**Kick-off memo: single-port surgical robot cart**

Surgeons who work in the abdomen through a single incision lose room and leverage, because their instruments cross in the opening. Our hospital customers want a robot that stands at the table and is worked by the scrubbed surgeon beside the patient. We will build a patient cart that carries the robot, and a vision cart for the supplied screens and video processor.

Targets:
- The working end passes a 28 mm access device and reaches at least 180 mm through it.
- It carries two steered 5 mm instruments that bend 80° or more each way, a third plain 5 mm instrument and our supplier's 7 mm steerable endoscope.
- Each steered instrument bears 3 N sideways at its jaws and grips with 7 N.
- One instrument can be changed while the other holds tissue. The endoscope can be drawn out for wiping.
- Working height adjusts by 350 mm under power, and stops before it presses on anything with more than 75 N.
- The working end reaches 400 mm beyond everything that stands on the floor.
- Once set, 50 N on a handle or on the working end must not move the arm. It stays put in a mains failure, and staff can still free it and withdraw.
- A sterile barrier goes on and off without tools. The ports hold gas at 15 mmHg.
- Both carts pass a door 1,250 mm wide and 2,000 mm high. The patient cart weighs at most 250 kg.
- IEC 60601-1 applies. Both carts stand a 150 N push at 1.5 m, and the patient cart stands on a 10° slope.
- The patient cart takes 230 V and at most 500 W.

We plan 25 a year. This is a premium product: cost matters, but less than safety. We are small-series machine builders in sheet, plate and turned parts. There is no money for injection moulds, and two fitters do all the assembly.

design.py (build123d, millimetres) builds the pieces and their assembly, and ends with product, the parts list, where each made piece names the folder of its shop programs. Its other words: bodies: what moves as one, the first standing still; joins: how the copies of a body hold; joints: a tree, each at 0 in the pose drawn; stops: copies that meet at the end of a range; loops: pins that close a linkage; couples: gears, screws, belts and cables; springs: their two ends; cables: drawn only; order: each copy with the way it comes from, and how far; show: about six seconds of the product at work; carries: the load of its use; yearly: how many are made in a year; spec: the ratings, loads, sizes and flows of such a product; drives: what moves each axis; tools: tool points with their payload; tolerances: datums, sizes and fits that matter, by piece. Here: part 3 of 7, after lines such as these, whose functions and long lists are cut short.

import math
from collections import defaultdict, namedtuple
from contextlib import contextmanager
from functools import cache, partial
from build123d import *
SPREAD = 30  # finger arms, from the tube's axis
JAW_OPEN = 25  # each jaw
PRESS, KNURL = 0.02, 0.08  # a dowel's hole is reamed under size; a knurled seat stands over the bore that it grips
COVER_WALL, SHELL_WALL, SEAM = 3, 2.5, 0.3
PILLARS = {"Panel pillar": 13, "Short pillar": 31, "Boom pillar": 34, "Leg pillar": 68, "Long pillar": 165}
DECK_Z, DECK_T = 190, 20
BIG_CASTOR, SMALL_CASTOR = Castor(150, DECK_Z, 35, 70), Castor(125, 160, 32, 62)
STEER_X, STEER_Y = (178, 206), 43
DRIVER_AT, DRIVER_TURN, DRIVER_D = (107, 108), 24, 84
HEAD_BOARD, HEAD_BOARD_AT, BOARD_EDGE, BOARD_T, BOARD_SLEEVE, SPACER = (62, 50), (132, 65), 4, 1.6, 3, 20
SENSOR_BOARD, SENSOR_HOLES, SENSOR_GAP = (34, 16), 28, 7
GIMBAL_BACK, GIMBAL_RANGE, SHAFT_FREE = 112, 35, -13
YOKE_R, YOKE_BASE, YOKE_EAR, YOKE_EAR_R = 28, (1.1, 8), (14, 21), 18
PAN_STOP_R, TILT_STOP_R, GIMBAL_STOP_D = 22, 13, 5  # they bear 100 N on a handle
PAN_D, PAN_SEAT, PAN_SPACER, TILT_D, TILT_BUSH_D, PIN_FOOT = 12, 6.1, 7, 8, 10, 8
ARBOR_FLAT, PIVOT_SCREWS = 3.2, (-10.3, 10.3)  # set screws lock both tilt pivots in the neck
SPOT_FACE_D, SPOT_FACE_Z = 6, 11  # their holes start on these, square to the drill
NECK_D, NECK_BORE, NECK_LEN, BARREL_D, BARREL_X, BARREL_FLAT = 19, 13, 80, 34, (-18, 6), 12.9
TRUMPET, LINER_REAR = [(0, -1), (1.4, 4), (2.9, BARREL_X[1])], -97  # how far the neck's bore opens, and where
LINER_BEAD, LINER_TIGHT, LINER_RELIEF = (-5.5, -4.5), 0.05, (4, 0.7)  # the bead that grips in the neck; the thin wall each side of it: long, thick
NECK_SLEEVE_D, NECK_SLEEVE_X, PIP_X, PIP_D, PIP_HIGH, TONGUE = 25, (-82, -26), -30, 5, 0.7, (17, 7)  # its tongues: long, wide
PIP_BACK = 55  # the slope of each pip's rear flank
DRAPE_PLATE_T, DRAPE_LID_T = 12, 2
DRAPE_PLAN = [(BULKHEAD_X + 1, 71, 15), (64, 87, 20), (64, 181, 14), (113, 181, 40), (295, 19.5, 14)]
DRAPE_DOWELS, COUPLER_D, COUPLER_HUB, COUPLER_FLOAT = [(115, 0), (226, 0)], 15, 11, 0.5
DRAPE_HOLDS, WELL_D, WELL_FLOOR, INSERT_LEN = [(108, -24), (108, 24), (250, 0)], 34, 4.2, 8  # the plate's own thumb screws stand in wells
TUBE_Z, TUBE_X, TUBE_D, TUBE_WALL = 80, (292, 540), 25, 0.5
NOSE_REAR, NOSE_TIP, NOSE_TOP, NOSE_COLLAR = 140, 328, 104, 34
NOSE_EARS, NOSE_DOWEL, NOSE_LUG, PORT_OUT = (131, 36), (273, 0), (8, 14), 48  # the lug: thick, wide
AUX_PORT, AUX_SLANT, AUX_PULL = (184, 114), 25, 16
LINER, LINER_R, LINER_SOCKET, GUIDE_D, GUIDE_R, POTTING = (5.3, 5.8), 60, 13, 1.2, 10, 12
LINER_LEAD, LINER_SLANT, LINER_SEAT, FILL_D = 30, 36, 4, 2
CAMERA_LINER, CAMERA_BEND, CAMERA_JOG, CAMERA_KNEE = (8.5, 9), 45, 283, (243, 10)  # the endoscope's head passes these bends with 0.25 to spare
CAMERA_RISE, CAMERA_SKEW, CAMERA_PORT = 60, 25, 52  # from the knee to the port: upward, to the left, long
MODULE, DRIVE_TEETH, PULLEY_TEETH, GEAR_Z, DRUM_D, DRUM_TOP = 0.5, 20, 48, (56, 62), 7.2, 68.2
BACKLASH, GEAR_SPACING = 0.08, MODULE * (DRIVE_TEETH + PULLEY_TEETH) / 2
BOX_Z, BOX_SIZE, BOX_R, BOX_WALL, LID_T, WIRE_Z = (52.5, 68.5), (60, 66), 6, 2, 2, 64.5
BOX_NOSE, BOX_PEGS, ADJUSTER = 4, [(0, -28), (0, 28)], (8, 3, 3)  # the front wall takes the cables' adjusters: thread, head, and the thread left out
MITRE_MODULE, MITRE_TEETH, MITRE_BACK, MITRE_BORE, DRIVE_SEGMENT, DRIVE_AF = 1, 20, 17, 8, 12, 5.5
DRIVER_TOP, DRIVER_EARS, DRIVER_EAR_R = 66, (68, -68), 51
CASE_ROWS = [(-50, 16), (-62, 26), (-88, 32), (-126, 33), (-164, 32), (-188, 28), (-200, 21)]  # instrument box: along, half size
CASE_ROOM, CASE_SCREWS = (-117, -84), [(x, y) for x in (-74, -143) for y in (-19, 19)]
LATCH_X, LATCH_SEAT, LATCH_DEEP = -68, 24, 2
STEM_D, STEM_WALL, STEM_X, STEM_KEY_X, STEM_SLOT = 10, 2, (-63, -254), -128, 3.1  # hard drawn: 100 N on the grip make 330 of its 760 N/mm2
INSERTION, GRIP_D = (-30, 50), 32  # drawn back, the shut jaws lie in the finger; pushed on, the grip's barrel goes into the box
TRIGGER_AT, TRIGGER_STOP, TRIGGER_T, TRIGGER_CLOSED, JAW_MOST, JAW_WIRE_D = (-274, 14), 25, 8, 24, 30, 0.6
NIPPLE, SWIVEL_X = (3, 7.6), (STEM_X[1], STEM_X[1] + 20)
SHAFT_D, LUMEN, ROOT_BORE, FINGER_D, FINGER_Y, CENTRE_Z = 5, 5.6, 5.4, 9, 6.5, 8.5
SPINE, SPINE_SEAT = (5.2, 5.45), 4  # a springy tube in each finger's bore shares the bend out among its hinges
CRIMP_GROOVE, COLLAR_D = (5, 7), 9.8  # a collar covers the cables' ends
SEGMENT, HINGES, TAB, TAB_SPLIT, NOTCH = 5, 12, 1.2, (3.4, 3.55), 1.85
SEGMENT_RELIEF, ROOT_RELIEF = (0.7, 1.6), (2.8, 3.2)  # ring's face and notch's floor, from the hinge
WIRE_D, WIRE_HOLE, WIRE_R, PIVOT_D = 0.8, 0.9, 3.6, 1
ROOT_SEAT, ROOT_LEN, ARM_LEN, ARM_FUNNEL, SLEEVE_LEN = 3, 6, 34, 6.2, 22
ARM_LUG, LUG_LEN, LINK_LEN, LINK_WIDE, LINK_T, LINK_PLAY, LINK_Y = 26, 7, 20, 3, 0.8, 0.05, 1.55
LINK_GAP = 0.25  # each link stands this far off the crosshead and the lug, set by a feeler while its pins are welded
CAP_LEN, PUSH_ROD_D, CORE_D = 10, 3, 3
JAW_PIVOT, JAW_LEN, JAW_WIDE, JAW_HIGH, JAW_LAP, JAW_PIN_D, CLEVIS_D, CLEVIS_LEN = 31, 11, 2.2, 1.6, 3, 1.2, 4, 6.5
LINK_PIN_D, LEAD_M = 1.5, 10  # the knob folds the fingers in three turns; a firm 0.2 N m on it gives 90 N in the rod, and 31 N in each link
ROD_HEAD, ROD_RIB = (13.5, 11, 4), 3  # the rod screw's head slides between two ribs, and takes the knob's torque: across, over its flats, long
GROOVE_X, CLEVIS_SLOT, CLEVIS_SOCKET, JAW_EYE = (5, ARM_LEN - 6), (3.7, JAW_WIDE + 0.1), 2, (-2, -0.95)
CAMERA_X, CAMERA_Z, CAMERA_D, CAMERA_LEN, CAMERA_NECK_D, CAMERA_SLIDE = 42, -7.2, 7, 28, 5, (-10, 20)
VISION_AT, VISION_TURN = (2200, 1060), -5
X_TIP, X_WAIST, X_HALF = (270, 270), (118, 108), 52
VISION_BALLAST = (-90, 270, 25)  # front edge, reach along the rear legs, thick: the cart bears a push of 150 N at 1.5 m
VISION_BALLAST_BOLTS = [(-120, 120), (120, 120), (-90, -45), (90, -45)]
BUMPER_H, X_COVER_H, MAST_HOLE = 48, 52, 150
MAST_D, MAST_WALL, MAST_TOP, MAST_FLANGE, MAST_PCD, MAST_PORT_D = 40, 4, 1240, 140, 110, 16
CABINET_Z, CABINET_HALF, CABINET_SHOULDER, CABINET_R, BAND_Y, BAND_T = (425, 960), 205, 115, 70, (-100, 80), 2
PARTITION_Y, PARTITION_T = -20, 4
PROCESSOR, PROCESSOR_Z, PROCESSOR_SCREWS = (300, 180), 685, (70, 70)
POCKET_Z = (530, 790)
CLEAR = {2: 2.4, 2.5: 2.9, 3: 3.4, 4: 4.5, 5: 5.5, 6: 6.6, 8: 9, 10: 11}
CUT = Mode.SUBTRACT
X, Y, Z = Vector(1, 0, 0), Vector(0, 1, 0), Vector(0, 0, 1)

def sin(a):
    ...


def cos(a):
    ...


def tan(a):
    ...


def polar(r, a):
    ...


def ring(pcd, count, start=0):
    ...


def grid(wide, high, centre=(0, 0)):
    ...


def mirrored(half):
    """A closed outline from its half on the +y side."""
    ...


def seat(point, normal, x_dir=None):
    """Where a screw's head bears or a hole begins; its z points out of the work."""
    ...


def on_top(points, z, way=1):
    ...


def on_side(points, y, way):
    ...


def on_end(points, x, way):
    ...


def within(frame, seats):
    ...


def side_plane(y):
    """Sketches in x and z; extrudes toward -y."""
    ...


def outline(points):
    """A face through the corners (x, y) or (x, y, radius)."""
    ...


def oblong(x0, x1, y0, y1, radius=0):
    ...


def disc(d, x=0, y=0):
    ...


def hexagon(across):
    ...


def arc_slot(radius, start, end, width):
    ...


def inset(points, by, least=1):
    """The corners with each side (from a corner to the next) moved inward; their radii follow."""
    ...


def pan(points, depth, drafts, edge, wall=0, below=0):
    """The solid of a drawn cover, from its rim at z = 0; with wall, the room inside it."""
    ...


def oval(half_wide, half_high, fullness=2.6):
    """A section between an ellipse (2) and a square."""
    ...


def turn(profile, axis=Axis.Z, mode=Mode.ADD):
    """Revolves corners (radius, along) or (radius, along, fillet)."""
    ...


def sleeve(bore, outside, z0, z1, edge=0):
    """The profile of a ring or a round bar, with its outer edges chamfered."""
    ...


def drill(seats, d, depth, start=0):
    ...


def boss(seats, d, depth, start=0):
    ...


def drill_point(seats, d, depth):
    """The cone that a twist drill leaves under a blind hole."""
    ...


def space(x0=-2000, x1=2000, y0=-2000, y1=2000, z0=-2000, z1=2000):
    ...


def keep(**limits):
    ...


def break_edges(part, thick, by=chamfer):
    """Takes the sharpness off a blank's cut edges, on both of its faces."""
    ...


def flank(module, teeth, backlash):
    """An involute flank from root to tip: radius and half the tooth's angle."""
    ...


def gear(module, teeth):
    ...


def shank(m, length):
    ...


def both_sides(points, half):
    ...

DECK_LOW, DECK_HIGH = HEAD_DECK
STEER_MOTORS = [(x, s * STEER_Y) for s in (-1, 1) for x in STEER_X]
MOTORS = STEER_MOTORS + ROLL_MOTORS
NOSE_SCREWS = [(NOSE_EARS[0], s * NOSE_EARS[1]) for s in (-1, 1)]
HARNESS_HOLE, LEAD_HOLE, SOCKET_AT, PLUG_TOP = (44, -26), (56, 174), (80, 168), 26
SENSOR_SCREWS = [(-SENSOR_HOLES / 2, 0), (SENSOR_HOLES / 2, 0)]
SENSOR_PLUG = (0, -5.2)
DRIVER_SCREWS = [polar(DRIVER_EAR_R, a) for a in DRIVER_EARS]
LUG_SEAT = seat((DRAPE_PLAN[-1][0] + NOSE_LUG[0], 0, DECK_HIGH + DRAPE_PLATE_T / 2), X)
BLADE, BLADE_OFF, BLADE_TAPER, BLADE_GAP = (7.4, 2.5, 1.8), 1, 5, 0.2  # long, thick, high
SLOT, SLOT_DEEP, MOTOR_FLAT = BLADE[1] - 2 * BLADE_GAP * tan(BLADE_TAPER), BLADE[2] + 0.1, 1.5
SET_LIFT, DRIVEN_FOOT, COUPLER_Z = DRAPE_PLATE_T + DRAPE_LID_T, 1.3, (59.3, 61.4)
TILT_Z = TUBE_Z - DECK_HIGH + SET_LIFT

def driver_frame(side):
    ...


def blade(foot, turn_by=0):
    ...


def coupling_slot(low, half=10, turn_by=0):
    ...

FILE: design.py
def make_gimbal_yoke():
    r, (inner, outer), (low, high) = YOKE_EAR_R, YOKE_EAR, YOKE_BASE
    with BuildPart() as part:
        turn(sleeve(0, 2 * YOKE_R, low, high))
        for y in (outer, -inner):
            extrude(side_plane(y) * outline([(-r, high), (r, high), (r, TILT_Z + r, r), (-r, TILT_Z + r, r)]), outer - inner)
        drill(on_top([(0, 0)], low, -1), PAN_D + 0.03, 3.3)
        drill(on_top([(0, 0)], high), CLEAR[6], high)
        extrude(arc_slot(PAN_STOP_R, -GIMBAL_RANGE, GIMBAL_RANGE, GIMBAL_STOP_D + 0.1), high + 0.3, mode=CUT)
        drill(on_side([(0, TILT_Z)], outer, 1), TILT_BUSH_D, 2 * outer)
        drill(on_side([(0, TILT_Z + u) for u, _ in SENSOR_SCREWS], outer, 1), 2, 2 * outer)
        extrude(side_plane(outer) * Pos(0, TILT_Z) * arc_slot(TILT_STOP_R, 180 - GIMBAL_RANGE, 180 + GIMBAL_RANGE, GIMBAL_STOP_D + 0.1), 2 * outer, mode=CUT)
    return part.part


def make_gimbal_neck():
    rear, front = BARREL_X
    with BuildPart() as part:
        turn([(NECK_BORE / 2, -NECK_LEN), (NECK_D / 2 - 1, -NECK_LEN), (NECK_D / 2, 1 - NECK_LEN), (NECK_D / 2, rear - 7.5), (BARREL_D / 2, rear), (BARREL_D / 2, front - 1),
              (BARREL_D / 2 - 1, front), *[(NECK_BORE / 2 + wider, x) for wider, x in TRUMPET[::-1]]], Axis.X)
        for way in (-1, 1):
            extrude(oblong(rear - 10, front + 1, *sorted((way * BARREL_FLAT, way * 30))), 30, both=True, mode=CUT)
        drill(on_side([(0, 0)], BARREL_FLAT, 1), TILT_D - PRESS, 2 * BARREL_FLAT)
        drill(on_side([(-TILT_STOP_R, 0)], BARREL_FLAT, 1), GIMBAL_STOP_D - PRESS, 2 * BARREL_FLAT)
        spots = on_top([(0, y) for y in PIVOT_SCREWS], SPOT_FACE_Z)
        drill(spots, SPOT_FACE_D, BARREL_D / 2, -BARREL_D / 2)
        drill(spots, 3, SPOT_FACE_Z - 2)
        drill(on_side([(PIP_X, 0)], NECK_D / 2, 1), PIP_D + 0.2, NECK_D)
    return part.part


def make_neck_liner():
    """Comes with the drape and is used once, so that no instrument touches the neck. Its mouth is the shaft's trumpet.
    Its bead stands on a thin wall that gives, so a thumb pushes it in and out."""
    (start, end), (relief, wall), front = LINER_BEAD, LINER_RELIEF, BARREL_X[1]
    bore, body, land, lead_in = STEM_D / 2 + 0.1, NECK_BORE / 2 - 0.1, (NECK_BORE + LINER_TIGHT) / 2, start - 0.5
    with BuildPart() as part:
        turn([(bore + 0.5, LINER_REAR), (body - 0.3, LINER_REAR), (body, LINER_REAR + 0.3), (body, lead_in), (land, start), (land, end + relief),
              *[(body + wider, x) for wider, x in TRUMPET[1:]], (11.5, front), (11.5, front + 1.5), (10, front + 1.5),
              *[(bore + 1.15 * wider, x) for wider, x in TRUMPET[::-1]], (bore, LINER_REAR + 0.5)], Axis.X)
        for x in (lead_in - relief, end):
            turn(sleeve(2 * (bore + wall), NECK_D, x, x + relief), Axis.X, CUT)
    return part.part


def make_neck_sleeve():
    """Comes with the drape, and covers the neck's outside and end. The box's latch drops into its blind pocket.
    Its two tongues lie under the film, and their pips snap into the neck. A firm pull slides them out again on their rear flanks."""
    (rear, front), (long, wide), bore, pip = NECK_SLEEVE_X, TONGUE, NECK_D / 2 + 0.15, NECK_D / 2 - PIP_HIGH
    with BuildPart() as part:
        turn([(NECK_BORE / 2 + 0.05, rear), (NECK_SLEEVE_D / 2 - 1, rear), (NECK_SLEEVE_D / 2, rear + 1), (NECK_SLEEVE_D / 2, front), (bore + 0.5, front), (bore, front - 0.5),
              (bore, -NECK_LEN - 0.1), (NECK_BORE / 2 + 0.05, -NECK_LEN - 0.1)], Axis.X)
        for spot in both_sides([(PIP_X, 0)], bore):
            leaning = Solid.extrude(Pos(-1 / tan(PIP_BACK), 0, 1) * disc(PIP_D), Vector(1 / tan(PIP_BACK), 0, -1) * 3)
            add(spot * (leaning & Solid.make_cylinder((PIP_D + 0.1) / 2, 4, Plane.XY.offset(-3))))
        turn([(0, PIP_X - PIP_D), (pip, PIP_X - PIP_D), (pip, PIP_X), (bore - 0.01, PIP_X + PIP_D / 2 + 0.1), (0, PIP_X + PIP_D / 2 + 0.1)], Axis.X, CUT)
        for low in (wide / 2, -wide / 2 - 1):
            extrude(side_plane(NECK_SLEEVE_D) * oblong(front - long, front + 1, low, low + 1), 2 * NECK_SLEEVE_D, mode=CUT)
        drill(on_top([(LATCH_X, 0)], NECK_SLEEVE_D / 2), 3.4, LATCH_DEEP + 0.1)
    return part.part


def make_tilt_bush():
    with BuildPart() as part:
        turn(sleeve(TILT_D + 0.06, TILT_BUSH_D + 0.08, -6, 0))
        turn(sleeve(TILT_D + 0.06, 15, 0, 1))
    return part.part


def make_balancer_case():
    """Its spring carries the handle's 0.6 to 1 N m; its friction holds twice what is left."""
    with BuildPart() as part:
        extrude(oblong(-SENSOR_HOLES / 2 - 3.5, SENSOR_HOLES / 2 + 3.5, -6, 6, 6), 2)
        turn([(0, 0), (12, 0), (12, 10, 2), (0, 10)])
        drill(on_top([(0, 0)], 0, -1), TILT_D + 0.06, 8.1)
        drill(on_top(SENSOR_SCREWS, 2), CLEAR[2], 2)
    return part.part


def make_balancer_arbor():
    end, journal = PIN_FOOT - YOKE_EAR[1], BARREL_FLAT - YOKE_EAR[1] + 0.2
    with BuildPart() as part:  # its inner end slips into the neck, where a set screw bears on the flat
        turn(sleeve(0, TILT_D - 0.05, end, journal + 1, 0.4))
        turn(sleeve(0, TILT_D, journal, 8))
        extrude(Pos(0, 0, end) * oblong(ARBOR_FLAT, TILT_D, -TILT_D, TILT_D), BARREL_FLAT - PIN_FOOT - 0.5, mode=CUT)
    return part.part


def make_sensor_cap():
    high = SENSOR_GAP + BOARD_T + 3.5
    with BuildPart() as part:
        add(Pos(0, 0, 0.3) * pan(grid_corners(SENSOR_BOARD[0] + 7, 28, 11), high, 0, 3))
        extrude(outline(grid_corners(SENSOR_BOARD[0] + 3.4, 24.4, 8)), high - 1.6, mode=CUT)
        seats = on_top(SENSOR_SCREWS, high + 0.3)
        boss(seats, 5.5, 3, 0.8)
        drill(seats, CLEAR[2], 4)
        drill([seat((-SENSOR_BOARD[0] / 2 - 4, -SENSOR_PLUG[1], 3.2), -X)], 4, 5)
    return part.part


def grid_corners(wide, high, radius):
    return mirrored([(-wide / 2, high / 2, radius), (wide / 2, high / 2, radius)])


# ================================================================ instrument boxes and handles
MAGNET_X, MAGNET_D = CASE_ROOM[0] + 5, 14
SENSOR_UNDER = (MAGNET_X + 12, -16)  # past the magnet's end, where its field turns in the chip's plane
GRIP_FRONT = CASE_ROWS[-1][0] - 4
SLEEVE_REAR = GRIP_FRONT + INSERTION[1] + 0.1
STEM_RING, STEM_RING_X = (STEM_D, 1.5), SLEEVE_REAR + 7  # its drag holds the instrument's depth
BUSH_FLANGE_X = (STEM_KEY_X - 4, STEM_KEY_X + 4)


def blend_along_x(rows):
    return Solid.make_loft([(Plane.YZ.offset(x) * oval(half, 0.94 * half)).outer_wire() for x, half in rows])


def instrument_box(half):
    rear, front = CASE_ROOM
    with BuildPart() as part:
        add(blend_along_x(CASE_ROWS))
        extrude(Plane.YZ.offset(rear) * oval(28.5, 26.5), front - rear, mode=CUT)
        drill([seat((0, 0, 0), X)], NECK_SLEEVE_D + 0.3, 0.3 - NECK_SLEEVE_X[0])
        drill([seat((0, 0, 0), X)], NECK_BORE + 0.4, -rear)
        drill([seat((SLEEVE_REAR + 1, 0, 0), X)], GRIP_D + 1.5, INSERTION[1])
        extrude(Plane.YZ.offset(SLEEVE_REAR + 1) * oval(26.5, 24.5), -28, mode=CUT)
        drill([seat((rear, 0, 0), X)], 18.4, 40)
        drill([seat((BUSH_FLANGE_X[1] + 0.2, 0, 0), X)], 24.4, BUSH_FLANGE_X[1] - BUSH_FLANGE_X[0] + 0.4)
        if half > 0:
            keep(z0=0)
            drill(on_top(CASE_SCREWS, 0, -1), 2.3, 12)
            drill(on_top([(LATCH_X, 0)], LATCH_SEAT), 6, 13)
            drill(on_top([(LATCH_X, 0)], LATCH_SEAT), 13, 12, -12)
        else:
            keep(z1=0)
            drill(on_top(CASE_SCREWS, 0), 3.3, 6)
            drill(on_top(CASE_SCREWS, -6), 6.5, 30)
            posts = on_top([(SENSOR_UNDER[0], y) for y, _ in SENSOR_SCREWS], SENSOR_UNDER[1])
            boss(posts, 6, 11)
            drill(posts, 1.7, 8)
            drill([seat((CASE_ROWS[0][0], 0, -17), X)], 4, CASE_ROWS[0][0] - front + 3)
    return part.part


def make_box_top():
    return instrument_box(1)


def make_box_bottom():
    return instrument_box(-1)

def make_roll_sleeve():
    rear, front, bore, knurled = SLEEVE_REAR, MAGNET_X + 11, STEM_D / 2 + 0.05, (MAGNET_D + KNURL) / 2
    with BuildPart() as part:
        turn([(bore, rear), (9, rear), (9, BUSH_FLANGE_X[0]), (12, BUSH_FLANGE_X[0]), (12, BUSH_FLANGE_X[1]), (9, BUSH_FLANGE_X[1]),
              (9, MAGNET_X), (knurled, MAGNET_X), (knurled, front), (bore, front)], Axis.X)
        turn(sleeve(STEM_D, STEM_D + 2.5, STEM_RING_X - 1, STEM_RING_X + 1), Axis.X, CUT)
        drill(on_top([(STEM_KEY_X, 0)], 12), 3 - PRESS, 9)
    return part.part


def make_latch_plunger():
    tip = NECK_SLEEVE_D / 2 - LATCH_DEEP - LATCH_SEAT
    with BuildPart() as part:
        turn([(0, tip), (1.5, tip), (1.5, -10), (2.5, -10), (2.5, 0), (4.5, 0), (4.5, 4), (2, 4), (2, 7), (10, 9), (10, 14, 3), (0, 14)])
    return part.part


def make_handle_stem():
    half = STEM_SLOT / 2
    with BuildPart() as part:
        turn(sleeve(STEM_D - 2 * STEM_WALL, STEM_D, STEM_X[1], STEM_X[0]), Axis.X)
        extrude(oblong(STEM_KEY_X - INSERTION[1] - half, STEM_KEY_X - INSERTION[0] + half, -half, half, half), STEM_D, mode=CUT)
    return part.part


JAW_RATIO = JAW_OPEN / TRIGGER_CLOSED
TRIGGER_OPEN = (JAW_OPEN - JAW_MOST) / JAW_RATIO
TRIGGER_PINS = [TRIGGER_AT, (TRIGGER_AT[0], TRIGGER_AT[1] - TRIGGER_STOP)]


def make_pistol_grip():
    front, (x, z) = GRIP_FRONT, TRIGGER_AT
    barrel = [(0, front), (GRIP_D / 2, front, 4), (GRIP_D / 2, front - INSERTION[1], 20), (22, x + 6, 20), (18, x - 34, 60), (11, x - 58, 8), (0, x - 58)]
    grip = [(-36, -4, 13, 11), (-43, -30, 13, 10), (-52, -56, 12, 10), (-62, -80, 13, 11), (-68, -96, 11, 9), (-69, -102, 6, 5)]  # behind the pivot, z, half long, half wide
    room = [(x - 27, -26), (x + 25, -26), (x + 17.5, -4), (x + 7, z + 4.6), (x - 6, z + 4.6), (x - 14, 0)]
    with BuildPart() as part:
        turn(barrel, Axis.X)
        loft([Pos(x + back, 0, level) * oval(long, wide, 2.3) for back, level, long, wide in grip])
        drill([seat((front, 0, 0), X)], STEM_D + 0.2, front - STEM_X[1])
        drill([seat((front, 0, 0), X)], 4, front - x)
        extrude(side_plane(TRIGGER_T / 2 + 0.4) * outline(room), TRIGGER_T + 0.8, mode=CUT)
        drill(on_side(TRIGGER_PINS, 25, 1), 3.1, 50)
    return part.part


def make_trigger():
    shape = [(-4.5, 4, 4), (5.5, 4, 4), (17, -25, 20), (18, -44, 20), (33, -66, 24), (37, -113, 17), (3, -113, 16), (-2, -68, 24), (-8, -40, 20)]
    nipple = -TRIGGER_AT[1]
    with BuildPart() as part:
        extrude(side_plane(TRIGGER_T / 2) * outline(shape), TRIGGER_T)
        extrude(side_plane(TRIGGER_T / 2) * Pos(17, -86) * Rot(0, 0, 5) * oblong(-10.5, 10.5, -20, 20, 10.4), TRIGGER_T, mode=CUT)
        fillet([e for e in part.edges() if abs(e.center().Y) > TRIGGER_T / 2 - 0.1], 1.5)
        drill(on_side([(0, 0)], 5, 1), 3.3, 10)
        drill(on_side([(0, nipple)], 5, 1), NIPPLE[0] + 0.2, 10)  # takes the wires' nipple
        extrude(side_plane(0.9) * outline([(0, nipple + 1), (0, nipple - 1), (18, nipple - 3), (18, nipple + 10)]), 1.8, mode=CUT)
        extrude(side_plane(5) * arc_slot(TRIGGER_STOP, 270 + TRIGGER_OPEN + 0.3, 270 + TRIGGER_CLOSED - 0.3, 3.3), 10, mode=CUT)
    return part.part


# ================================================================ drape plate
DRAPE_SCREWS = NOSE_SCREWS + [tuple((driver_frame(side) * Pos(p)).position)[:2] for side in (-1, 1) for p in DRIVER_SCREWS]
DRAPE_SOCKETS, LUG_INSERT = [(SOCKET_AT[0], side * SOCKET_AT[1]) for side in (-1, 1)], LUG_SEAT * Pos(0, 0, -NOSE_LUG[0])
KEEPER, SEAL_SEAT = (3.8, 1), (6.6, 0.8)  # an O-ring on each thumb screw keeps it in its ear, and one more seals each of the drape plate's own


def make_drape_plate():
    """The sterile set's screws end in its blind inserts."""
    top, wells, lug = on_top(MOTORS, DRAPE_PLATE_T), on_top(DRAPE_HOLDS, WELL_FLOOR), [Pos(0, 0, -DECK_HIGH) * LUG_INSERT]
    with BuildPart() as part:
        extrude(outline(mirrored(DRAPE_PLAN)), DRAPE_PLATE_T)
        drill(top, COUPLER_HUB + 0.5, DRAPE_PLATE_T)
        drill(top, COUPLER_D + 2 * COUPLER_FLOAT, DECK_HIGH + DRAPE_PLATE_T - COUPLER_Z[0] + SLOT_DEEP)
        drill(on_top(DRAPE_SCREWS, DRAPE_PLATE_T) + lug, 5, INSERT_LEN + 1.5)
        drill_point(lug, 5, INSERT_LEN + 1.5)
        drill(on_top(DRAPE_HOLDS, DRAPE_PLATE_T), WELL_D, DRAPE_PLATE_T - WELL_FLOOR)
        drill(wells, CLEAR[4], WELL_FLOOR)
        drill(wells, *SEAL_SEAT)
        keeper_seats(on_top(DRAPE_HOLDS, 0, -1))
        drill(on_top(DRAPE_DOWELS, DRAPE_PLATE_T), 4.2, DRAPE_PLATE_T)
        drill(on_top(DRAPE_SOCKETS, DRAPE_PLATE_T), 8.2, DRAPE_PLATE_T)
        drill(on_top([NOSE_DOWEL], DRAPE_PLATE_T), 4.1, 5)
    return part.part


def make_drape_lid():
    with BuildPart() as part:
        extrude(outline(mirrored(DRAPE_PLAN)), DRAPE_LID_T)
        drill(on_top(MOTORS, DRAPE_LID_T), COUPLER_HUB + 2 * COUPLER_FLOAT, DRAPE_LID_T)
        for points, d in ((DRAPE_SCREWS + [NOSE_DOWEL], CLEAR[4]), (DRAPE_HOLDS, WELL_D), (DRAPE_SOCKETS, 8.2)):
            drill(on_top(points, DRAPE_LID_T), d, DRAPE_LID_T)
    return part.part


def make_sterile_coupler():
    """Floats in the drape plate. Its slot and its blade lie crosswise, so it passes on the turn between shafts that are not in line."""
    (low, top), shoulder = COUPLER_Z, DECK_HIGH + SET_LIFT + DRIVEN_FOOT - BLADE_GAP
    with BuildPart() as part:
        turn([(0, low), (COUPLER_D / 2, low), (COUPLER_D / 2, top), (COUPLER_HUB / 2, top), (COUPLER_HUB / 2, shoulder), (0, shoulder)])
        blade(shoulder)
        coupling_slot(low, BLADE[0] / 2 + 2 * COUPLER_FLOAT, 90)
    return part.part


def keeper_seats(undersides):
    drill(undersides, KEEPER[0] + 3 * KEEPER[1], 1.5 * KEEPER[1])


# ================================================================ roll drivers
DRIVER_AXIS, KNURLED_R = TUBE_Z - DECK_HIGH, (MITRE_BORE + KNURL) / 2


def driver_cradles(way):
    for x in (-1, 1):
        extrude(Pos(0, 0, DRIVER_AXIS) * oblong(*sorted((x * (MITRE_BACK + 0.3), x * (DRIVER_D / 2 - 2))), -7, 7), way * (DRIVER_AXIS - 2 if way < 0 else 9))
    drill([seat((DRIVER_D, 0, DRIVER_AXIS), X)], MITRE_BORE + 0.3, 2 * DRIVER_D)


def make_driver_base():
    r = DRIVER_D / 2
    with BuildPart() as part:
        turn([(0, 0), (r, 0), (r, DRIVER_AXIS), (r - SHELL_WALL, DRIVER_AXIS), (r - SHELL_WALL, SHELL_WALL), (9, SHELL_WALL), (9, DRIVER_AXIS - MITRE_BACK - 0.2), (0, DRIVER_AXIS - MITRE_BACK - 0.2)])
        for a in DRIVER_EARS:
            extrude(Rot(0, 0, a) * outline([(r - 2, -7), (DRIVER_EAR_R + 7, -7, 7), (DRIVER_EAR_R + 7, 7, 7), (r - 2, 7)]), 6)
        drill(on_top(DRIVER_SCREWS, 6), CLEAR[4], 6)
        keeper_seats(on_top(DRIVER_SCREWS, 0, -1))
        drill(on_top([(0, 0)], 0, -1), 10.3, 20)
        drill(on_top([(0, 0)], 0, -1), 13.6, 3.2)
        driver_cradles(-1)
    return part.part


def make_driver_dome():
    r, low, top = DRIVER_D / 2, DRIVER_AXIS, DRIVER_TOP
    with BuildPart() as part:
        turn([(r, low), (r, top - 14, 26), (r - 12, top, 6), (23, top), (23, top - SHELL_WALL), (r - 13, top - SHELL_WALL, 4), (r - SHELL_WALL, top - 15, 24), (r - SHELL_WALL, low)])
        driver_cradles(1)
    return part.part


def make_driver_cap():
    with BuildPart() as part:
        turn([(0, 4), (14, 3.5, 40), (26, 1.5, 1), (26, 0), (22.9, 0), (22.9, -4), (21, -4), (21, 0), (0, 2)])
    return part.part


def make_mitre_gear():
    """Apex at the origin, hub toward -z."""
    cone, virtual = MITRE_MODULE * MITRE_TEETH / 2, MITRE_TEETH / cos(45)
    back_r, corners = cone / cos(45), []
    side = [(r, h * virtual / MITRE_TEETH) for r, h in flank(MITRE_MODULE, virtual, 0.2)[::2]]
    for k in range(MITRE_TEETH):
        for r, h in [(r, -h) for r, h in side] + side[::-1]:
            rise = (r - back_r) * cos(45)
            corners.append(polar((cone + rise) / (cone - rise), k * 360 / MITRE_TEETH + h))
    tip = MITRE_MODULE * cos(45)
    with BuildPart() as part:
        loft([Pos(0, 0, -z) * outline([(x * z, y * z) for x, y in corners]) for z in (0.7 * cone, cone - tip)], ruled=True)
        turn([(0, tip - cone), (0.76 * cone, tip - cone), (0.8 * cone, -cone - 1), (0.8 * cone, -MITRE_BACK), (0, -MITRE_BACK)])
        drill(on_top([(0, 0)], 0), MITRE_BORE, MITRE_BACK)
    return part.part


def make_driver_shaft():
    hub = DRIVER_AXIS - MITRE_BACK
    with BuildPart() as part:
        turn([(0, DRIVEN_FOOT), (6.5, DRIVEN_FOOT), (6.5, 3), (5, 3), (5, hub), (KNURLED_R, hub), (KNURLED_R, hub + 8.5), (MITRE_BORE / 2 - 0.5, hub + 9), (0, hub + 9)])
        coupling_slot(DRIVEN_FOOT)
    return part.part


DRIVE_END = DRIVER_D / 2 + 1
SEGMENT_X = (DRIVE_END - INSERTION[1] - DRIVE_SEGMENT, DRIVE_END - INSERTION[1])
BARED_X, CORE_BORE = (SEGMENT_X[0] - 0.2, SEGMENT_X[1] + 0.2), 2 * JAW_WIRE_D + 0.1


def make_drive_tube():
    r, end, pilot = MITRE_BORE / 2, DRIVE_END, DRIVE_AF / 2 + 0.05
    with BuildPart() as part:
        turn([(pilot + 0.8, -end), (r, -end), (r, -MITRE_BACK), (r + 1.5, -MITRE_BACK), (r + 1.5, 3 - MITRE_BACK), (KNURLED_R, 3 - MITRE_BACK), (KNURLED_R, MITRE_BACK - 1), (r, MITRE_BACK),
              (r, end), (0, end), (0, 0.8 - end), (pilot, 0.8 - end)], Axis.X)
        extrude(Plane.YZ * hexagon(DRIVE_AF + 0.1), end, both=True, mode=CUT)  # turns the instrument's drive segment and lets it slide
    return part.part


def make_drive_segment():
    """Crimped on the torque coil, between the two lengths of its sheath. Half of it or more stays in the drive tube over the whole insertion."""
    (rear, front), taper = SEGMENT_X, 1.5
    bore, end, corner = CORE_D / 2, SHAFT_D / 2, DRIVE_AF / 2 / cos(30) + 0.1
    with BuildPart() as part:
        turn([(bore, rear), (end, rear), (corner, rear + taper), (corner, front - taper), (end, front), (bore, front)], Axis.X)
        extrude(Plane.YZ.offset(rear) * hexagon(DRIVE_AF), DRIVE_SEGMENT, mode=Mode.INTERSECT)
    return part.part


def make_bared_coil():
    with BuildPart() as part:
        turn(sleeve(CORE_BORE, CORE_D, *BARED_X), Axis.X)
    return part.part


# ================================================================ finger drive assembly
BOX_X = sum(STEER_X) / 2
BOX_GEARS = [(x - BOX_X, 0) for x in STEER_X]
BOX_PULLEYS = [(x, k * GEAR_SPACING) for x, _ in BOX_GEARS for k in (-1, 1)]
WIRE_EXITS = [k * y for y in (GEAR_SPACING - 10, GEAR_SPACING + 7.5) for k in (-1, 1)]
BOX_FRONT = BOX_SIZE[0] / 2 + BOX_NOSE


def port_frame(side):
    return driver_frame(side) * seat((PORT_OUT, 0, DRIVER_AXIS), -X)


AUX_SEAT = seat((AUX_PORT[0], 0, AUX_PORT[1]), (-cos(AUX_SLANT), 0, sin(AUX_SLANT)), Y)
CAMERA_UP = Vector(*polar(cos(CAMERA_RISE), 180 - CAMERA_SKEW), sin(CAMERA_RISE))
CAMERA_SEAT = seat(Vector(*CAMERA_KNEE, TUBE_Z + CAMERA_Z) + CAMERA_UP * CAMERA_PORT, CAMERA_UP)


def port_room(tube):
    """The radius of the room for a port's seals."""
    return math.ceil(tube[0] + 3.5) / 2


def nose_form(rows, wall=0):
    port = port_frame(1).position
    corner = lambda along, r: (port.X + along * sin(DRIVER_TURN), port.Y + along * cos(DRIVER_TURN), r)
    plan = mirrored([corner((NOSE_REAR - port.X) / sin(DRIVER_TURN), 8), corner(44, 24), (NOSE_TIP, 17, 10)])
    sections = [Pos(0, 0, z) * outline(inset(inset(plan, (0.4 * by, by + 0.35 * back * (z < TUBE_Z), back, by + 0.35 * back * (z < TUBE_Z), 0.4 * by, 0.4 * by), 8), wall))
                for z, by, back in rows]
    return Solid.make_loft([s.outer_wire() for s in sections])


def nose_shell(rows, way):
    skin = rows[-1][0] - way * SHELL_WALL
    add(nose_form(rows))
    add(nose_form(rows, 3.2) - (space(z0=skin) if way > 0 else space(z1=skin)), mode=CUT)
    mouth, ports = [seat((NOSE_TIP + 6, 0, TUBE_Z), X)], [port_frame(s) for s in (-1, 1)]
    boss(mouth, NOSE_COLLAR, NOSE_TIP + 6 - TUBE_X[0] + 3)
    boss(ports, 22, 12, 0.5)
    keep(z0=TUBE_Z) if way > 0 else keep(z1=TUBE_Z)
    drill(mouth, TUBE_D + 0.2, NOSE_TIP + 6 - TUBE_X[0])
    drill(mouth, TUBE_D - 2 * TUBE_WALL, NOSE_TIP + 10 - TUBE_X[0])
    drill(ports, 12.2, 14, -1)
    drill([seat((NOSE_REAR, 0, TUBE_Z), -X)], KNOB_NECK + 0.3, 6, -1)


def make_nose_tray():
    with BuildPart() as part:
        nose_shell([(TUBE_Z, 0, 0), (TUBE_Z - 15, 0, 12), (DECK_HIGH, 0, 28)], -1)
        for x, y in NOSE_SCREWS:
            extrude(Pos(0, 0, DECK_HIGH) * outline([(x - 7, y - 7, 7), (NOSE_REAR + 2, y - 7), (NOSE_REAR + 2, y + 7), (x - 7, y + 7, 7)]), 6)
        drill(on_top(NOSE_SCREWS, DECK_HIGH, -1), CLEAR[4], 6)
        keeper_seats(on_top(NOSE_SCREWS, DECK_HIGH, -1))
        drill(on_top(STEER_MOTORS, DECK_HIGH, -1), COUPLER_HUB + 2, 3)
        boss(on_top([(BOX_X + x, s * STEER_Y + y) for s in (-1, 1) for x, y in BOX_PEGS], BOX_Z[0] + 2.5), 3.8, 3)
        boss(on_top([NOSE_DOWEL], DECK_HIGH, -1), 9, 7, 1)
        drill(on_top([NOSE_DOWEL], DECK_HIGH, -1), 4.3, 6.5)
        (thick, wide), z = NOSE_LUG, LUG_SEAT.position.Z - SET_LIFT  # the lug holds the tube's end down
        extrude(Plane.YZ.offset(DRAPE_PLAN[-1][0]) * oblong(-wide / 2, wide / 2, z - 5, DECK_HIGH + 8, 4), thick)
        drill([Pos(0, 0, -SET_LIFT) * LUG_SEAT], CLEAR[4], thick)
        keeper_seats(on_end([(0, z)], DRAPE_PLAN[-1][0], -1))
        start, gap = NOSE_REAR + KNOB_X[1] + 0.5, ROD_HEAD[1] / 2 + 0.15
        for y in (gap, -gap - ROD_RIB):
            extrude(Pos(0, 0, DECK_HIGH + 1) * oblong(start, start + ROD_HEAD[2] + PUSH_STROKE + 2, y, y + ROD_RIB), TUBE_Z + 5 - DECK_HIGH - 1)
    return part.part


def make_nose_cover():
    with BuildPart() as part:
        nose_shell([(TUBE_Z, 0, 0), (TUBE_Z + 8, 1, 6), (TUBE_Z + 16, 6, 20), (NOSE_TOP, 17, 46)], 1)
        boss([CAMERA_SEAT], 2 * port_room(CAMERA_LINER) + 8, 26)
        boss([AUX_SEAT], 17, 44)
        drill([CAMERA_SEAT], 2 * port_room(CAMERA_LINER) + 3.2, 27)
        drill([AUX_SEAT], 12.2, 18.3)
        drill([AUX_SEAT], LINER[1] + 0.7, 46)
    return part.part


def connector(tube):
    bore, socket, room = tube[0] / 2, tube[1] / 2 + 0.05, port_room(tube)
    with BuildPart() as part:
        turn([(room, 3), (room + 3.5, 3), (room + 3.5, 0.2), (room + 1.5, 0.2), (room + 1.5, -18), (socket, -18), (socket, -LINER_SOCKET), (bore, -LINER_SOCKET), (bore, -6), (room, -6)])
    return part.part


def make_connector_tube():
    return connector(LINER)


def make_camera_connector():
    return connector(CAMERA_LINER)


def make_port_seal(tube, bore):
    """Its rim is squeezed 15%."""
    room = port_room(tube)
    with BuildPart() as part:
        turn([(room + 0.18, 0), (room + 0.18, 4), (room - 1, 4), (room - 1, 1.5), (bore / 2, 0.8), (bore / 2, 0)])
    return part.part


def box_plan():
    return oblong(-BOX_SIZE[0] / 2, BOX_FRONT, -BOX_SIZE[1] / 2, BOX_SIZE[1] / 2, BOX_R)


def make_pulley_box():
    low, top = BOX_Z
    wide, long = BOX_SIZE[0] / 2 - BOX_WALL, BOX_SIZE[1] / 2 - BOX_WALL
    with BuildPart() as part:
        extrude(Pos(0, 0, low) * box_plan(), top - low)
        extrude(Pos(0, 0, GEAR_Z[0] - 0.3) * oblong(-wide, wide, -long, long, BOX_R - BOX_WALL), top - low, mode=CUT)
        drill(on_top(BOX_GEARS, GEAR_Z[0]), 8.7, 4)
        drill(on_top(BOX_PULLEYS, GEAR_Z[0]), 3.03, 4)
        drill(on_top(BOX_PEGS, GEAR_Z[0]), 4, 4)
        drill(on_end([(y, WIRE_Z) for y in WIRE_EXITS], BOX_FRONT, 1), 3, BOX_NOSE + BOX_WALL + 0.5)
    return part.part


def make_guide_ferrule():
    """Screwed outward, it lengthens its cable's guide tube and so tensions the cable; a nut locks it."""
    length, head, _ = ADJUSTER
    with BuildPart() as part:
        turn([*shank(3, length), (1.5, 0), (0, 0)])
        extrude(hexagon(4.5), head)
        drill(on_top([(0, 0)], head), GUIDE_D + 0.05, head)
        drill(on_top([(0, 0)], 0), WIRE_HOLE, length)
    return part.part


def make_pulley_box_lid():
    with BuildPart() as part:
        extrude(box_plan(), LID_T)
        drill(on_top(BOX_GEARS, LID_T), 4.1, LID_T)
        drill(on_top(BOX_PULLEYS, LID_T), 3.1, LID_T)
    return part.part


def make_drive_gear():
    low, high = (z - DECK_HIGH for z in GEAR_Z)
    shoulder, end = DRUM_TOP - DECK_HIGH, BOX_Z[1] + LID_T - DECK_HIGH
    with BuildPart() as part:
        extrude(Pos(0, 0, low) * gear(MODULE, DRIVE_TEETH), high - low)
        turn([(0, DRIVEN_FOOT), (4.3, DRIVEN_FOOT), (4.3, low), (3.2, low), (3.2, shoulder), (2, shoulder), (2, end), (0, end)])
        coupling_slot(DRIVEN_FOOT)
    return part.part


def make_cable_pulley():
    low, high = GEAR_Z
    with BuildPart() as part:
        extrude(Pos(0, 0, low) * gear(MODULE, PULLEY_TEETH), high - low)
        turn([(0, high), (DRUM_D / 2, high), (DRUM_D / 2, DRUM_TOP - 1.5), (DRUM_D / 2 + 1.5, DRUM_TOP - 1.5), (DRUM_D / 2 + 1.5, DRUM_TOP), (0, DRUM_TOP)])
        drill(on_top([(0, 0)], DRUM_TOP), 3.1, DRUM_TOP - low)
        drill(on_top([(-DRUM_D / 2 + 0.6, 0)], DRUM_TOP), 1.5, 3.5)  # takes the cable's crimp; the cable lies a turn and a quarter on the drum
    return part.part


def make_insertion_tube():
    with BuildPart() as part:
        turn(sleeve(TUBE_D - 2 * TUBE_WALL, TUBE_D, *TUBE_X), Axis.X)
        for a in (45, 225):  # the potting is injected by one hole until it shows at the other
            drill([seat((CAP_X - CAP_LEN - POTTING / 2, *polar(TUBE_D / 2, a)), (0, *polar(1, a)))], FILL_D, 1)
    return part.part


def make_tube_cap():
    plug = TUBE_D / 2 - TUBE_WALL - 0.02
    with BuildPart() as part:
        turn([(0, -CAP_LEN), (plug, -CAP_LEN), (plug, -2), (TUBE_D / 2, -2), (TUBE_D / 2, -0.5), (TUBE_D / 2 - 0.5, 0), (0, 0)], Axis.X)
        drill(on_end([(-FINGER_Y, 0), (FINGER_Y, 0)], 0, 1), FINGER_D, CAP_LEN)
        drill(on_end([(0, CENTRE_Z)], 0, 1), SHAFT_D + 0.1, CAP_LEN)
        drill(on_end([(0, CENTRE_Z)], -CAP_LEN, -1), LINER[1] + 0.1, LINER_SEAT)
        drill(on_end([(0, CAMERA_Z)], 0, 1), CAMERA_D + 0.1, CAP_LEN)
        add(Solid.make_cone(CAMERA_LINER[0] / 2, CAMERA_LINER[0] / 2 - 1, 1, Plane((-CAP_LEN, 0, CAMERA_Z), z_dir=X)), mode=CUT)  # leads the endoscope's head in
        drill(on_end([(0, 0)], 0, 1), PUSH_ROD_D + 0.1, CAP_LEN)
    return part.part


def lug_at(spread):
    """An arm's link pin, from the tube's cap."""
    inward = FINGER_Y - LINK_Y
    return ROOT_LEN + ARM_LUG * cos(spread) + inward * sin(spread), FINGER_Y + ARM_LUG * sin(spread) - inward * cos(spread)


def crosshead_x(spread):
    x, y = lug_at(spread)
    return x - math.sqrt(LINK_LEN ** 2 - (y - LINK_Y) ** 2)


CAP_X = TUBE_X[1] + 2
PUSH_STROKE = crosshead_x(SPREAD) - crosshead_x(0)
PUSH_ROD_X = (NOSE_REAR - 8.5, CAP_X + PUSH_STROKE + 0.5)
PUSH_THREAD, KNOB_X, KNOB_FLOOR, KNOB_NECK = 8, (-18, 7), -4, 14  # the rod screw's head and washer stop it on the knob itself, so no hand can buckle the rod
ROD_SCREW_LEN, ROD_RELIEF, ROD_WASHER = KNOB_X[1] - KNOB_FLOOR + PUSH_STROKE, 3, (3.2, 12, 1)
# Each channel's corners, from the tube's cap back to its port: y is to the left, z is up from the tube's axis.
FINGER_LEAD = Vector(*DRIVER_AT) + Vector(*polar(PORT_OUT + LINER_LEAD, -DRIVER_TURN))
FINGER_WAY = [(CAP_X - ROOT_SEAT, FINGER_Y, 0), (FINGER_LEAD.X + (FINGER_LEAD.Y - FINGER_Y) / tan(LINER_SLANT), FINGER_Y, 0), tuple(FINGER_LEAD),
              tuple(Vector(*DRIVER_AT) + Vector(*polar(PORT_OUT + LINER_SOCKET, -DRIVER_TURN)))]
GRASPER_WAY = [(CAP_X - CAP_LEN + LINER_SEAT, 0, CENTRE_Z), (AUX_PORT[0] + (AUX_PORT[1] - TUBE_Z - CENTRE_Z) / tan(AUX_SLANT), 0, CENTRE_Z),
               tuple((Pos(0, 0, -TUBE_Z) * AUX_SEAT * Pos(0, 0, -LINER_SOCKET)).position)]
CAMERA_WAY = [(CAP_X - CAP_LEN, 0, CAMERA_Z), (CAMERA_JOG, 0, CAMERA_Z), (*CAMERA_KNEE, CAMERA_Z), tuple((Pos(0, 0, -TUBE_Z) * CAMERA_SEAT * Pos(0, 0, -LINER_SOCKET)).position)]


def liner(corners, radius, tube=LINER):
    """A gas-tight channel from the tube's cap back to a port."""
    with BuildPart() as part:
        with BuildLine() as path:
            FilletPolyline(*corners, radius=radius)
        sweep(Pos(corners[0]) * (Plane.YZ * (disc(tube[1]) - disc(tube[0]))), path.line)
    return part.part


def make_finger_liner():
    return liner(FINGER_WAY, LINER_R)


def make_grasper_liner():
    return liner(GRASPER_WAY, LINER_R)


def make_camera_liner():
    return liner(CAMERA_WAY, CAMERA_BEND, CAMERA_LINER)


def make_tube_potting():
    """Shuts the tube behind its cap, so that gas reaches only the four liners and their seals. The greased push rod slides through it."""
    # The set has no luer port of its own: the gas enters by the access device in the incision
    fingers, deep = [(-FINGER_Y, 0), (FINGER_Y, 0)], CAP_LEN + POTTING
    with BuildPart() as part:
        turn(sleeve(PUSH_ROD_D, TUBE_D - 2 * TUBE_WALL, -deep, -CAP_LEN), Axis.X)
        boss(on_end(fingers, -ROOT_SEAT, 1), FINGER_D, CAP_LEN - ROOT_SEAT)
        drill(on_end(fingers + [(0, CENTRE_Z)], 0, 1), LINER[1], deep)
        drill(on_end([(0, CAMERA_Z)], 0, 1), CAMERA_LINER[1], deep)
        drill(on_end([(u + y, z) for u, _ in fingers for y, z in WIRES], 0, 1), GUIDE_D, deep)
    return part.part


def make_push_rod():
    with BuildPart() as part:
        turn(sleeve(0, PUSH_ROD_D, *PUSH_ROD_X), Axis.X)
    return part.part


def make_crosshead():
    eye, half = LINK_WIDE / 2, PUSH_ROD_D / 2
    with BuildPart() as part:
        extrude(outline(mirrored([(0.5 - crosshead_x(0), half), (-eye - 1.5, half), (-eye, LINK_Y + eye, 1), (eye, LINK_Y + eye, eye)])), half, both=True)
        drill(on_top([(0, -LINK_Y), (0, LINK_Y)], half), LINK_PIN_D + LINK_PLAY, PUSH_ROD_D)
    return part.part


def make_arm_lug():
    """Its foot stands on the arm's flat."""
    foot, eye = FINGER_Y - LINK_Y - TAB_SPLIT[0], LINK_WIDE / 2
    with BuildPart() as part:
        extrude(outline([(-LUG_LEN / 2, foot), (-LUG_LEN / 2, foot - 0.6), (-eye, -eye, 1.4), (eye, -eye, 1.4), (LUG_LEN / 2, foot - 0.6), (LUG_LEN / 2, foot)]), PUSH_ROD_D / 2, both=True)
        drill(on_top([(0, 0)], PUSH_ROD_D / 2), LINK_PIN_D + LINK_PLAY, PUSH_ROD_D)
    return part.part


def make_spread_knob():
    (rear, front), bore, neck = KNOB_X, LEAD_M / 2, KNOB_NECK / 2
    with BuildPart() as part:
        turn([(bore, front), (8.5, front), (8.5, 3.8), (neck, 3.8), (neck, -0.4), (9, -0.4), (9, rear + 1), (8, rear), (6.5, rear), (6.5, KNOB_FLOOR), (bore, KNOB_FLOOR)], Axis.X)
    return part.part


def make_rod_screw():
    (across, flats, long), bore, r, end = ROD_HEAD, PUSH_ROD_D / 2 + 0.05, LEAD_M / 2, ROD_SCREW_LEN
    with BuildPart() as part:
        turn([(bore, 0), (r - 0.8, 0), (r, 0.8), (r, end - ROD_RELIEF), (r - 1, end - ROD_RELIEF), (r - 1, end), (across / 2, end), (across / 2, end + long), (bore, end + long)])
        keep(x0=-flats / 2, x1=flats / 2)
    return part.part


def make_spread_link():
    eye = LINK_WIDE / 2
    with BuildPart() as part:
        extrude(oblong(-eye, LINK_LEN + eye, -eye, eye, eye), LINK_T)
        drill(on_top([(0, 0), (LINK_LEN, 0)], LINK_T), LINK_PIN_D, LINK_T)
    return part.part


def make_link_pin():
    half = PUSH_ROD_D / 2 + LINK_GAP + LINK_T
    with BuildPart() as part:
        turn(sleeve(0, LINK_PIN_D, -half, half))
    return part.part


# ================================================================ fingers and instruments
WIRES = ring(2 * WIRE_R, 4, 45)
STEER_TURN = PULLEY_TEETH / DRIVE_TEETH * WIRE_R * cos(45) / (DRUM_D / 2 + WIRE_D / 2)  # how far a steering motor turns for each degree of bend


def finger_fork(relief, at=Location()):
    """Outer tabs about a hinge along z at x = 0."""
    face, floor = relief
    across = lambda x: at * Plane.YZ.offset(x).location
    tabs = oblong(-TAB, TAB, TAB_SPLIT[1], 6) + oblong(-TAB, TAB, -6, -TAB_SPLIT[1])
    extrude(across(-TAB) * (disc(FINGER_D + 1) - tabs), TAB + face, mode=CUT)
    extrude(across(face) * oblong(-NOTCH, NOTCH, -TAB_SPLIT[1], TAB_SPLIT[1], 0.8), floor - face, mode=CUT)
    drill(within(at, on_top([(0, 0)], 6)), PIVOT_D, 12)


def finger_tongues(x, relief, at=Location()):
    """Inner tabs about a hinge along y."""
    face, floor = relief
    across = lambda x: at * Plane.YZ.offset(x).location
    extrude(across(x - face) * (disc(FINGER_D + 1) - oblong(-TAB_SPLIT[0], TAB_SPLIT[0], -TAB, TAB)), TAB + face, mode=CUT)
    extrude(across(x - floor) * (disc(FINGER_D + 1) - oblong(-TAB_SPLIT[0], TAB_SPLIT[0], -6, 6)), floor, mode=CUT)
    drill(within(at, on_side([(x, 0)], 6, 1)), PIVOT_D + 0.05, 12)


def make_finger_root():
    with BuildPart() as part:
        turn(sleeve(ROOT_BORE, FINGER_D - 0.04, -ROOT_SEAT, ROOT_LEN + TAB), Axis.X)
        finger_tongues(ROOT_LEN, ROOT_RELIEF)
        drill(on_end(WIRES, ROOT_LEN, 1), WIRE_HOLE, 10)
        drill(on_end(WIRES, -ROOT_SEAT, -1), GUIDE_D + 0.05, ROOT_SEAT)  # seats of the cables' guide tubes
    return part.part


ARM_TWIST = Rot(45, 0, 0)  # the arm is drawn with its cable grooves square to the axes


def arm_profile():
    """A funnel leads the jaws into the arm from the knee."""
    bore, funnel, mouth = LUMEN / 2, ARM_FUNNEL / 2, ROOT_RELIEF[0]
    return [(funnel, -TAB), (FINGER_D / 2, -TAB), (FINGER_D / 2, ARM_LEN + TAB), (bore, ARM_LEN + TAB), (bore, mouth + 2 * (funnel - bore)), (funnel, mouth)]


def make_finger_arm():
    with BuildPart() as part:
        turn(arm_profile(), Axis.X)
        finger_fork(ROOT_RELIEF, ARM_TWIST)
        finger_tongues(ARM_LEN, SEGMENT_RELIEF, ARM_TWIST)
        for a in range(0, 360, 90):
            drill(within(Rot(a, 0, 0), on_end([(0, WIRE_R)], ARM_LEN, 1) + on_end([(0, WIRE_R)], 0, -1)), WIRE_HOLE, 7)
            extrude(Rot(a, 0, 0) * Pos(0, 0, WIRE_R - 0.5) * oblong(*GROOVE_X, -1, 1, 0.9), 2, mode=CUT)
        extrude(ARM_TWIST * oblong(-TAB, ARM_LEN + TAB, -FINGER_D, -TAB_SPLIT[0]), FINGER_D, both=True, mode=CUT)  # the flat for its lug and links
    return part.part


def make_finger_segment():
    with BuildPart() as part:
        turn(sleeve(LUMEN, FINGER_D, -TAB, SEGMENT + TAB), Axis.X)
        finger_fork(SEGMENT_RELIEF)
        finger_tongues(SEGMENT, SEGMENT_RELIEF)
        drill(on_end(WIRES, SEGMENT, 1), WIRE_HOLE, SEGMENT)
    return part.part


def make_finger_tip():
    r, bore, groove, (start, end) = FINGER_D / 2, SPINE[0] / 2, WIRE_R - 0.5, CRIMP_GROOVE
    with BuildPart() as part:
        turn([(LUMEN / 2, -TAB), (r, -TAB), (r, start), (groove, start), (groove, end), (r, end), (r, SLEEVE_LEN - 1), (r - 1, SLEEVE_LEN), (bore, SLEEVE_LEN),
              (bore, SPINE_SEAT), (LUMEN / 2, SPINE_SEAT)], Axis.X)
        finger_fork(SEGMENT_RELIEF)
        drill(on_end(WIRES, start, 1), WIRE_HOLE, start)
    return part.part


def make_tip_collar():
    with BuildPart() as part:
        turn(sleeve(FINGER_D + 0.1, COLLAR_D, CRIMP_GROOVE[0] - 1, CRIMP_GROOVE[1] + 1), Axis.X)
    return part.part


def make_finger_spine():
    with BuildPart() as part:
        turn(sleeve(*SPINE, TAB, SPINE_SEAT), Axis.X)
    return part.part


def make_finger_pin():
    with BuildPart() as part:
        turn(sleeve(0, PIVOT_D, LUMEN / 2 + 0.05, FINGER_D / 2 - 0.05))
    return part.part


def make_clevis():
    with BuildPart() as part:
        turn(sleeve(1.6, CLEVIS_D, -CLEVIS_LEN, JAW_HIGH), Axis.X)
        drill(on_end([(0, 0)], -CLEVIS_LEN, -1), CORE_D + 0.1, CLEVIS_SOCKET)
        extrude(oblong(-CLEVIS_SLOT[0], 5, -CLEVIS_SLOT[1] / 2, CLEVIS_SLOT[1] / 2), 5, both=True, mode=CUT)
        drill(on_side([(0, 0)], 3, 1), JAW_PIN_D, 6)
    return part.part


def make_shaft_sheath():
    bore, end = CORE_D / 2 + 0.025, -CLEVIS_LEN - 0.1
    with BuildPart() as part:
        turn([(bore, -26), (SHAFT_D / 2, -26), (SHAFT_D / 2, end - 4), (CLEVIS_D / 2, end), (bore, end)], Axis.X)
    return part.part


def make_shaft_core():
    with BuildPart() as part:
        turn(sleeve(CORE_BORE, CORE_D, -26, CLEVIS_SOCKET - CLEVIS_LEN - 0.1), Axis.X)
    return part.part


def jaw_shape(length=JAW_LEN):
    teeth, heel = [p for x in range(4, length - 1, 3) for p in ((x, 0.05), (x + 0.75, 0.45, 0.8), (x + 1.5, 0.05))], JAW_EYE[0] - 0.7
    return outline([(heel, -JAW_HIGH, 0.65), (JAW_HIGH, -JAW_HIGH, JAW_HIGH), (JAW_HIGH, 0.05), *teeth, (length, 0.05), (length, 0.7, 0.5), (3.5, JAW_HIGH, 10),
                    (-0.9, JAW_HIGH, 1.1), (heel, JAW_EYE[1] + 0.4, 0.65)])


def make_jaw():
    with BuildPart() as part:
        extrude(side_plane(JAW_WIDE / 2) * jaw_shape(), JAW_WIDE)
        extrude(side_plane(0.05) * oblong(-4, JAW_LAP, -3, 3), 2, mode=CUT)
        drill(on_side([(0, 0)], 2, 1), JAW_PIN_D + 0.1, 4)
        drill(on_side([JAW_EYE], 2, 1), JAW_WIRE_D + 0.05, 4)  # its wire hooks in here
    return part.part


def make_jaw_pin():
    with BuildPart() as part:
        turn(sleeve(0, JAW_PIN_D, 0.1 - CLEVIS_D / 2, CLEVIS_D / 2 - 0.1))
    return part.part


AUX_LEN, AUX_RISE, AUX_JOINTS, AUX_CLEVIS, AUX_JAW = (62, 34), 24, (34, 44), 8, 15

def make_aux_grasper():
    """The tip of a bought 5 mm flexible grasper in the passive port."""
    knee = Vector(AUX_LEN[0], 0, 0)
    end = Pos(knee) * Rot(0, -AUX_RISE, 0) * Pos(AUX_LEN[1], 0, 0)
    with BuildPart() as part:
        with BuildLine() as path:
            FilletPolyline((-CAP_LEN - 4, 0, 0), knee, end.position, radius=70)
        sweep(Plane.YZ.offset(-CAP_LEN - 4) * disc(SHAFT_D), path.line)
        for joint_at in [Pos(x, 0, 0) for x in AUX_JOINTS] + [end * Pos(-AUX_CLEVIS, 0, 0)]:  # the seams of its links and its clevis
            extrude(joint_at * (Plane.YZ * (disc(SHAFT_D + 1) - disc(SHAFT_D - 0.8))), 0.6, mode=CUT)
        for flip in (0, 180):
            extrude(end * Rot(flip, 0, 0) * Rot(0, -JAW_OPEN, 0) * (side_plane(1.45) * jaw_shape(AUX_JAW)), 2.9)
        drill(within(end, both_sides([(-2, 0)], SHAFT_D / 2)), 1.6, 0.4)  # the ends of the jaws' pin
    return part.part


def make_aux_handle():
    with BuildPart() as part:
        turn([(0, -12), (SHAFT_D / 2, -12), (SHAFT_D / 2, 4), (9, 4), (9, 22, 6), (6, 30, 6), (6, 42), (8, 43), (8, 50, 3), (0, 50)])
    return part.part


CAMERA_REAR = -CAP_LEN - CAMERA_SLIDE[1] - 4


def make_camera_shaft():
    """As thick as the head where the cap guides it, and thinner in the neck."""
    full, end = -CAMERA_SLIDE[0] - 2, CAMERA_X - 3.1
    with BuildPart() as part:
        turn([(0, CAMERA_REAR), (CAMERA_D / 2, CAMERA_REAR), (CAMERA_D / 2, full), (CAMERA_NECK_D / 2, full + 4), (CAMERA_NECK_D / 2, end), (0, end)], Axis.X)
    return part.part


def make_camera_stop():
    """The endoscope's shaft where it passes its port, with the collar that is clipped on it."""
    stop = 3 + CAMERA_SLIDE[1]
    with BuildPart() as part:
        turn([(0, -3), (CAMERA_D / 2, -3), (CAMERA_D / 2, stop), (7.5, stop), (7.5, stop + 6, 2), (0, stop + 6)])
    return part.part


def make_camera_knuckle():
    with BuildPart() as part:
        turn([(0, -3), (3, -3, 2.9), (3, 9, 2.9), (0, 9)], Axis.X)
    return part.part


def make_camera_head():
    with BuildPart() as part:
        turn([(0, 3.1), (2, 3.1), (CAMERA_D / 2, 6), (CAMERA_D / 2, CAMERA_LEN), (0, CAMERA_LEN)], Axis.X)
        drill(on_end([(-1.6, 0), (1.6, 0)], CAMERA_LEN, 1), 2.6, 0.5)
        drill(on_end([(0, -2.3), (0, 2.3)], CAMERA_LEN, 1), 1.2, 0.3)
    return part.part


# ================================================================ vision cart
VISION = Location((*VISION_AT, 0), (0, 0, VISION_TURN))
X_DECK_TOP = SMALL_CASTOR.height + DECK_T
X_COVER_Z = X_DECK_TOP + COVER_WALL
X_CASTORS = grid(2 * X_TIP[0], 2 * X_TIP[1])
FLOOR_Z, FLOOR_HALF = CABINET_Z[0] + BAND_T, CABINET_HALF - 48
PARTITION_FRONT = PARTITION_Y - PARTITION_T
FRONT_Y = PARTITION_FRONT - PILLARS["Long pillar"] - COVER_WALL
REAR_Y = PARTITION_Y + PILLARS["Long pillar"] + COVER_WALL
BAND_MID = sum(BAND_Y) / 2
VISION_TRANSFORMER, VISION_INLET, VISION_PORT, MAST_PORTS = (-118, 660), (BAND_MID + 50, 560), (110, PROCESSOR_Z), (900, 1030)
VISION_EARTH = (130, VISION_INLET[1] - 16)
BACKING_T = 6
ARM_SCREWS, ARM_SPIGOT = (-20, -50), MAST_D - 2 * MAST_WALL - 0.6
POCKET_PILLARS = [(BAND_MID, POCKET_Z[0] + 60), (BAND_MID, POCKET_Z[1] - 60)]


def x_plan(grow):
    ahead = Vector(*X_TIP).normalized()
    tips = [Vector(*X_TIP) + ahead * X_HALF + Z.cross(ahead) * (k * X_HALF) for k in (-1, 1)]
    arm = [(p.X, p.Y, X_HALF - 6) for p in tips]
    half = arm + [(0, X_WAIST[1], 170)] + [(-x, y, r) for x, y, r in reversed(arm)]
    return inset([(X_WAIST[0], 0, 50), *half, (-X_WAIST[0], 0, 50), *[(x, -y, r) for x, y, r in reversed(half)]], -grow)


def make_vision_deck():
    with BuildPart() as part:
        extrude(outline(x_plan(0)), DECK_T)
        drill(on_top(X_CASTORS, DECK_T), 12, DECK_T)
        drill(on_top(ring(MAST_PCD, 4, 45), DECK_T), CLEAR[8], DECK_T)
        drill(on_top(VISION_BALLAST_BOLTS, DECK_T), 8, DECK_T)
    return part.part


def make_vision_ballast():
    front, reach, thick = VISION_BALLAST
    with BuildPart() as part:
        extrude(outline(x_plan(-2)) & disc(2 * reach) & oblong(-reach, reach, front, reach), thick)
        drill(on_top([(0, 0)], thick), MAST_PCD + 20, thick)
        break_edges(part, thick)
        drill(on_top(VISION_BALLAST_BOLTS, thick), CLEAR[8], thick)
    return part.part


def bumper_form(wall=0, below=0):
    return pan(x_plan(12), BUMPER_H, 4, 8, wall, below)


def x_cover_form(wall=0, below=0):
    return pan(x_plan(2), X_COVER_H, 12, 26, wall, below)
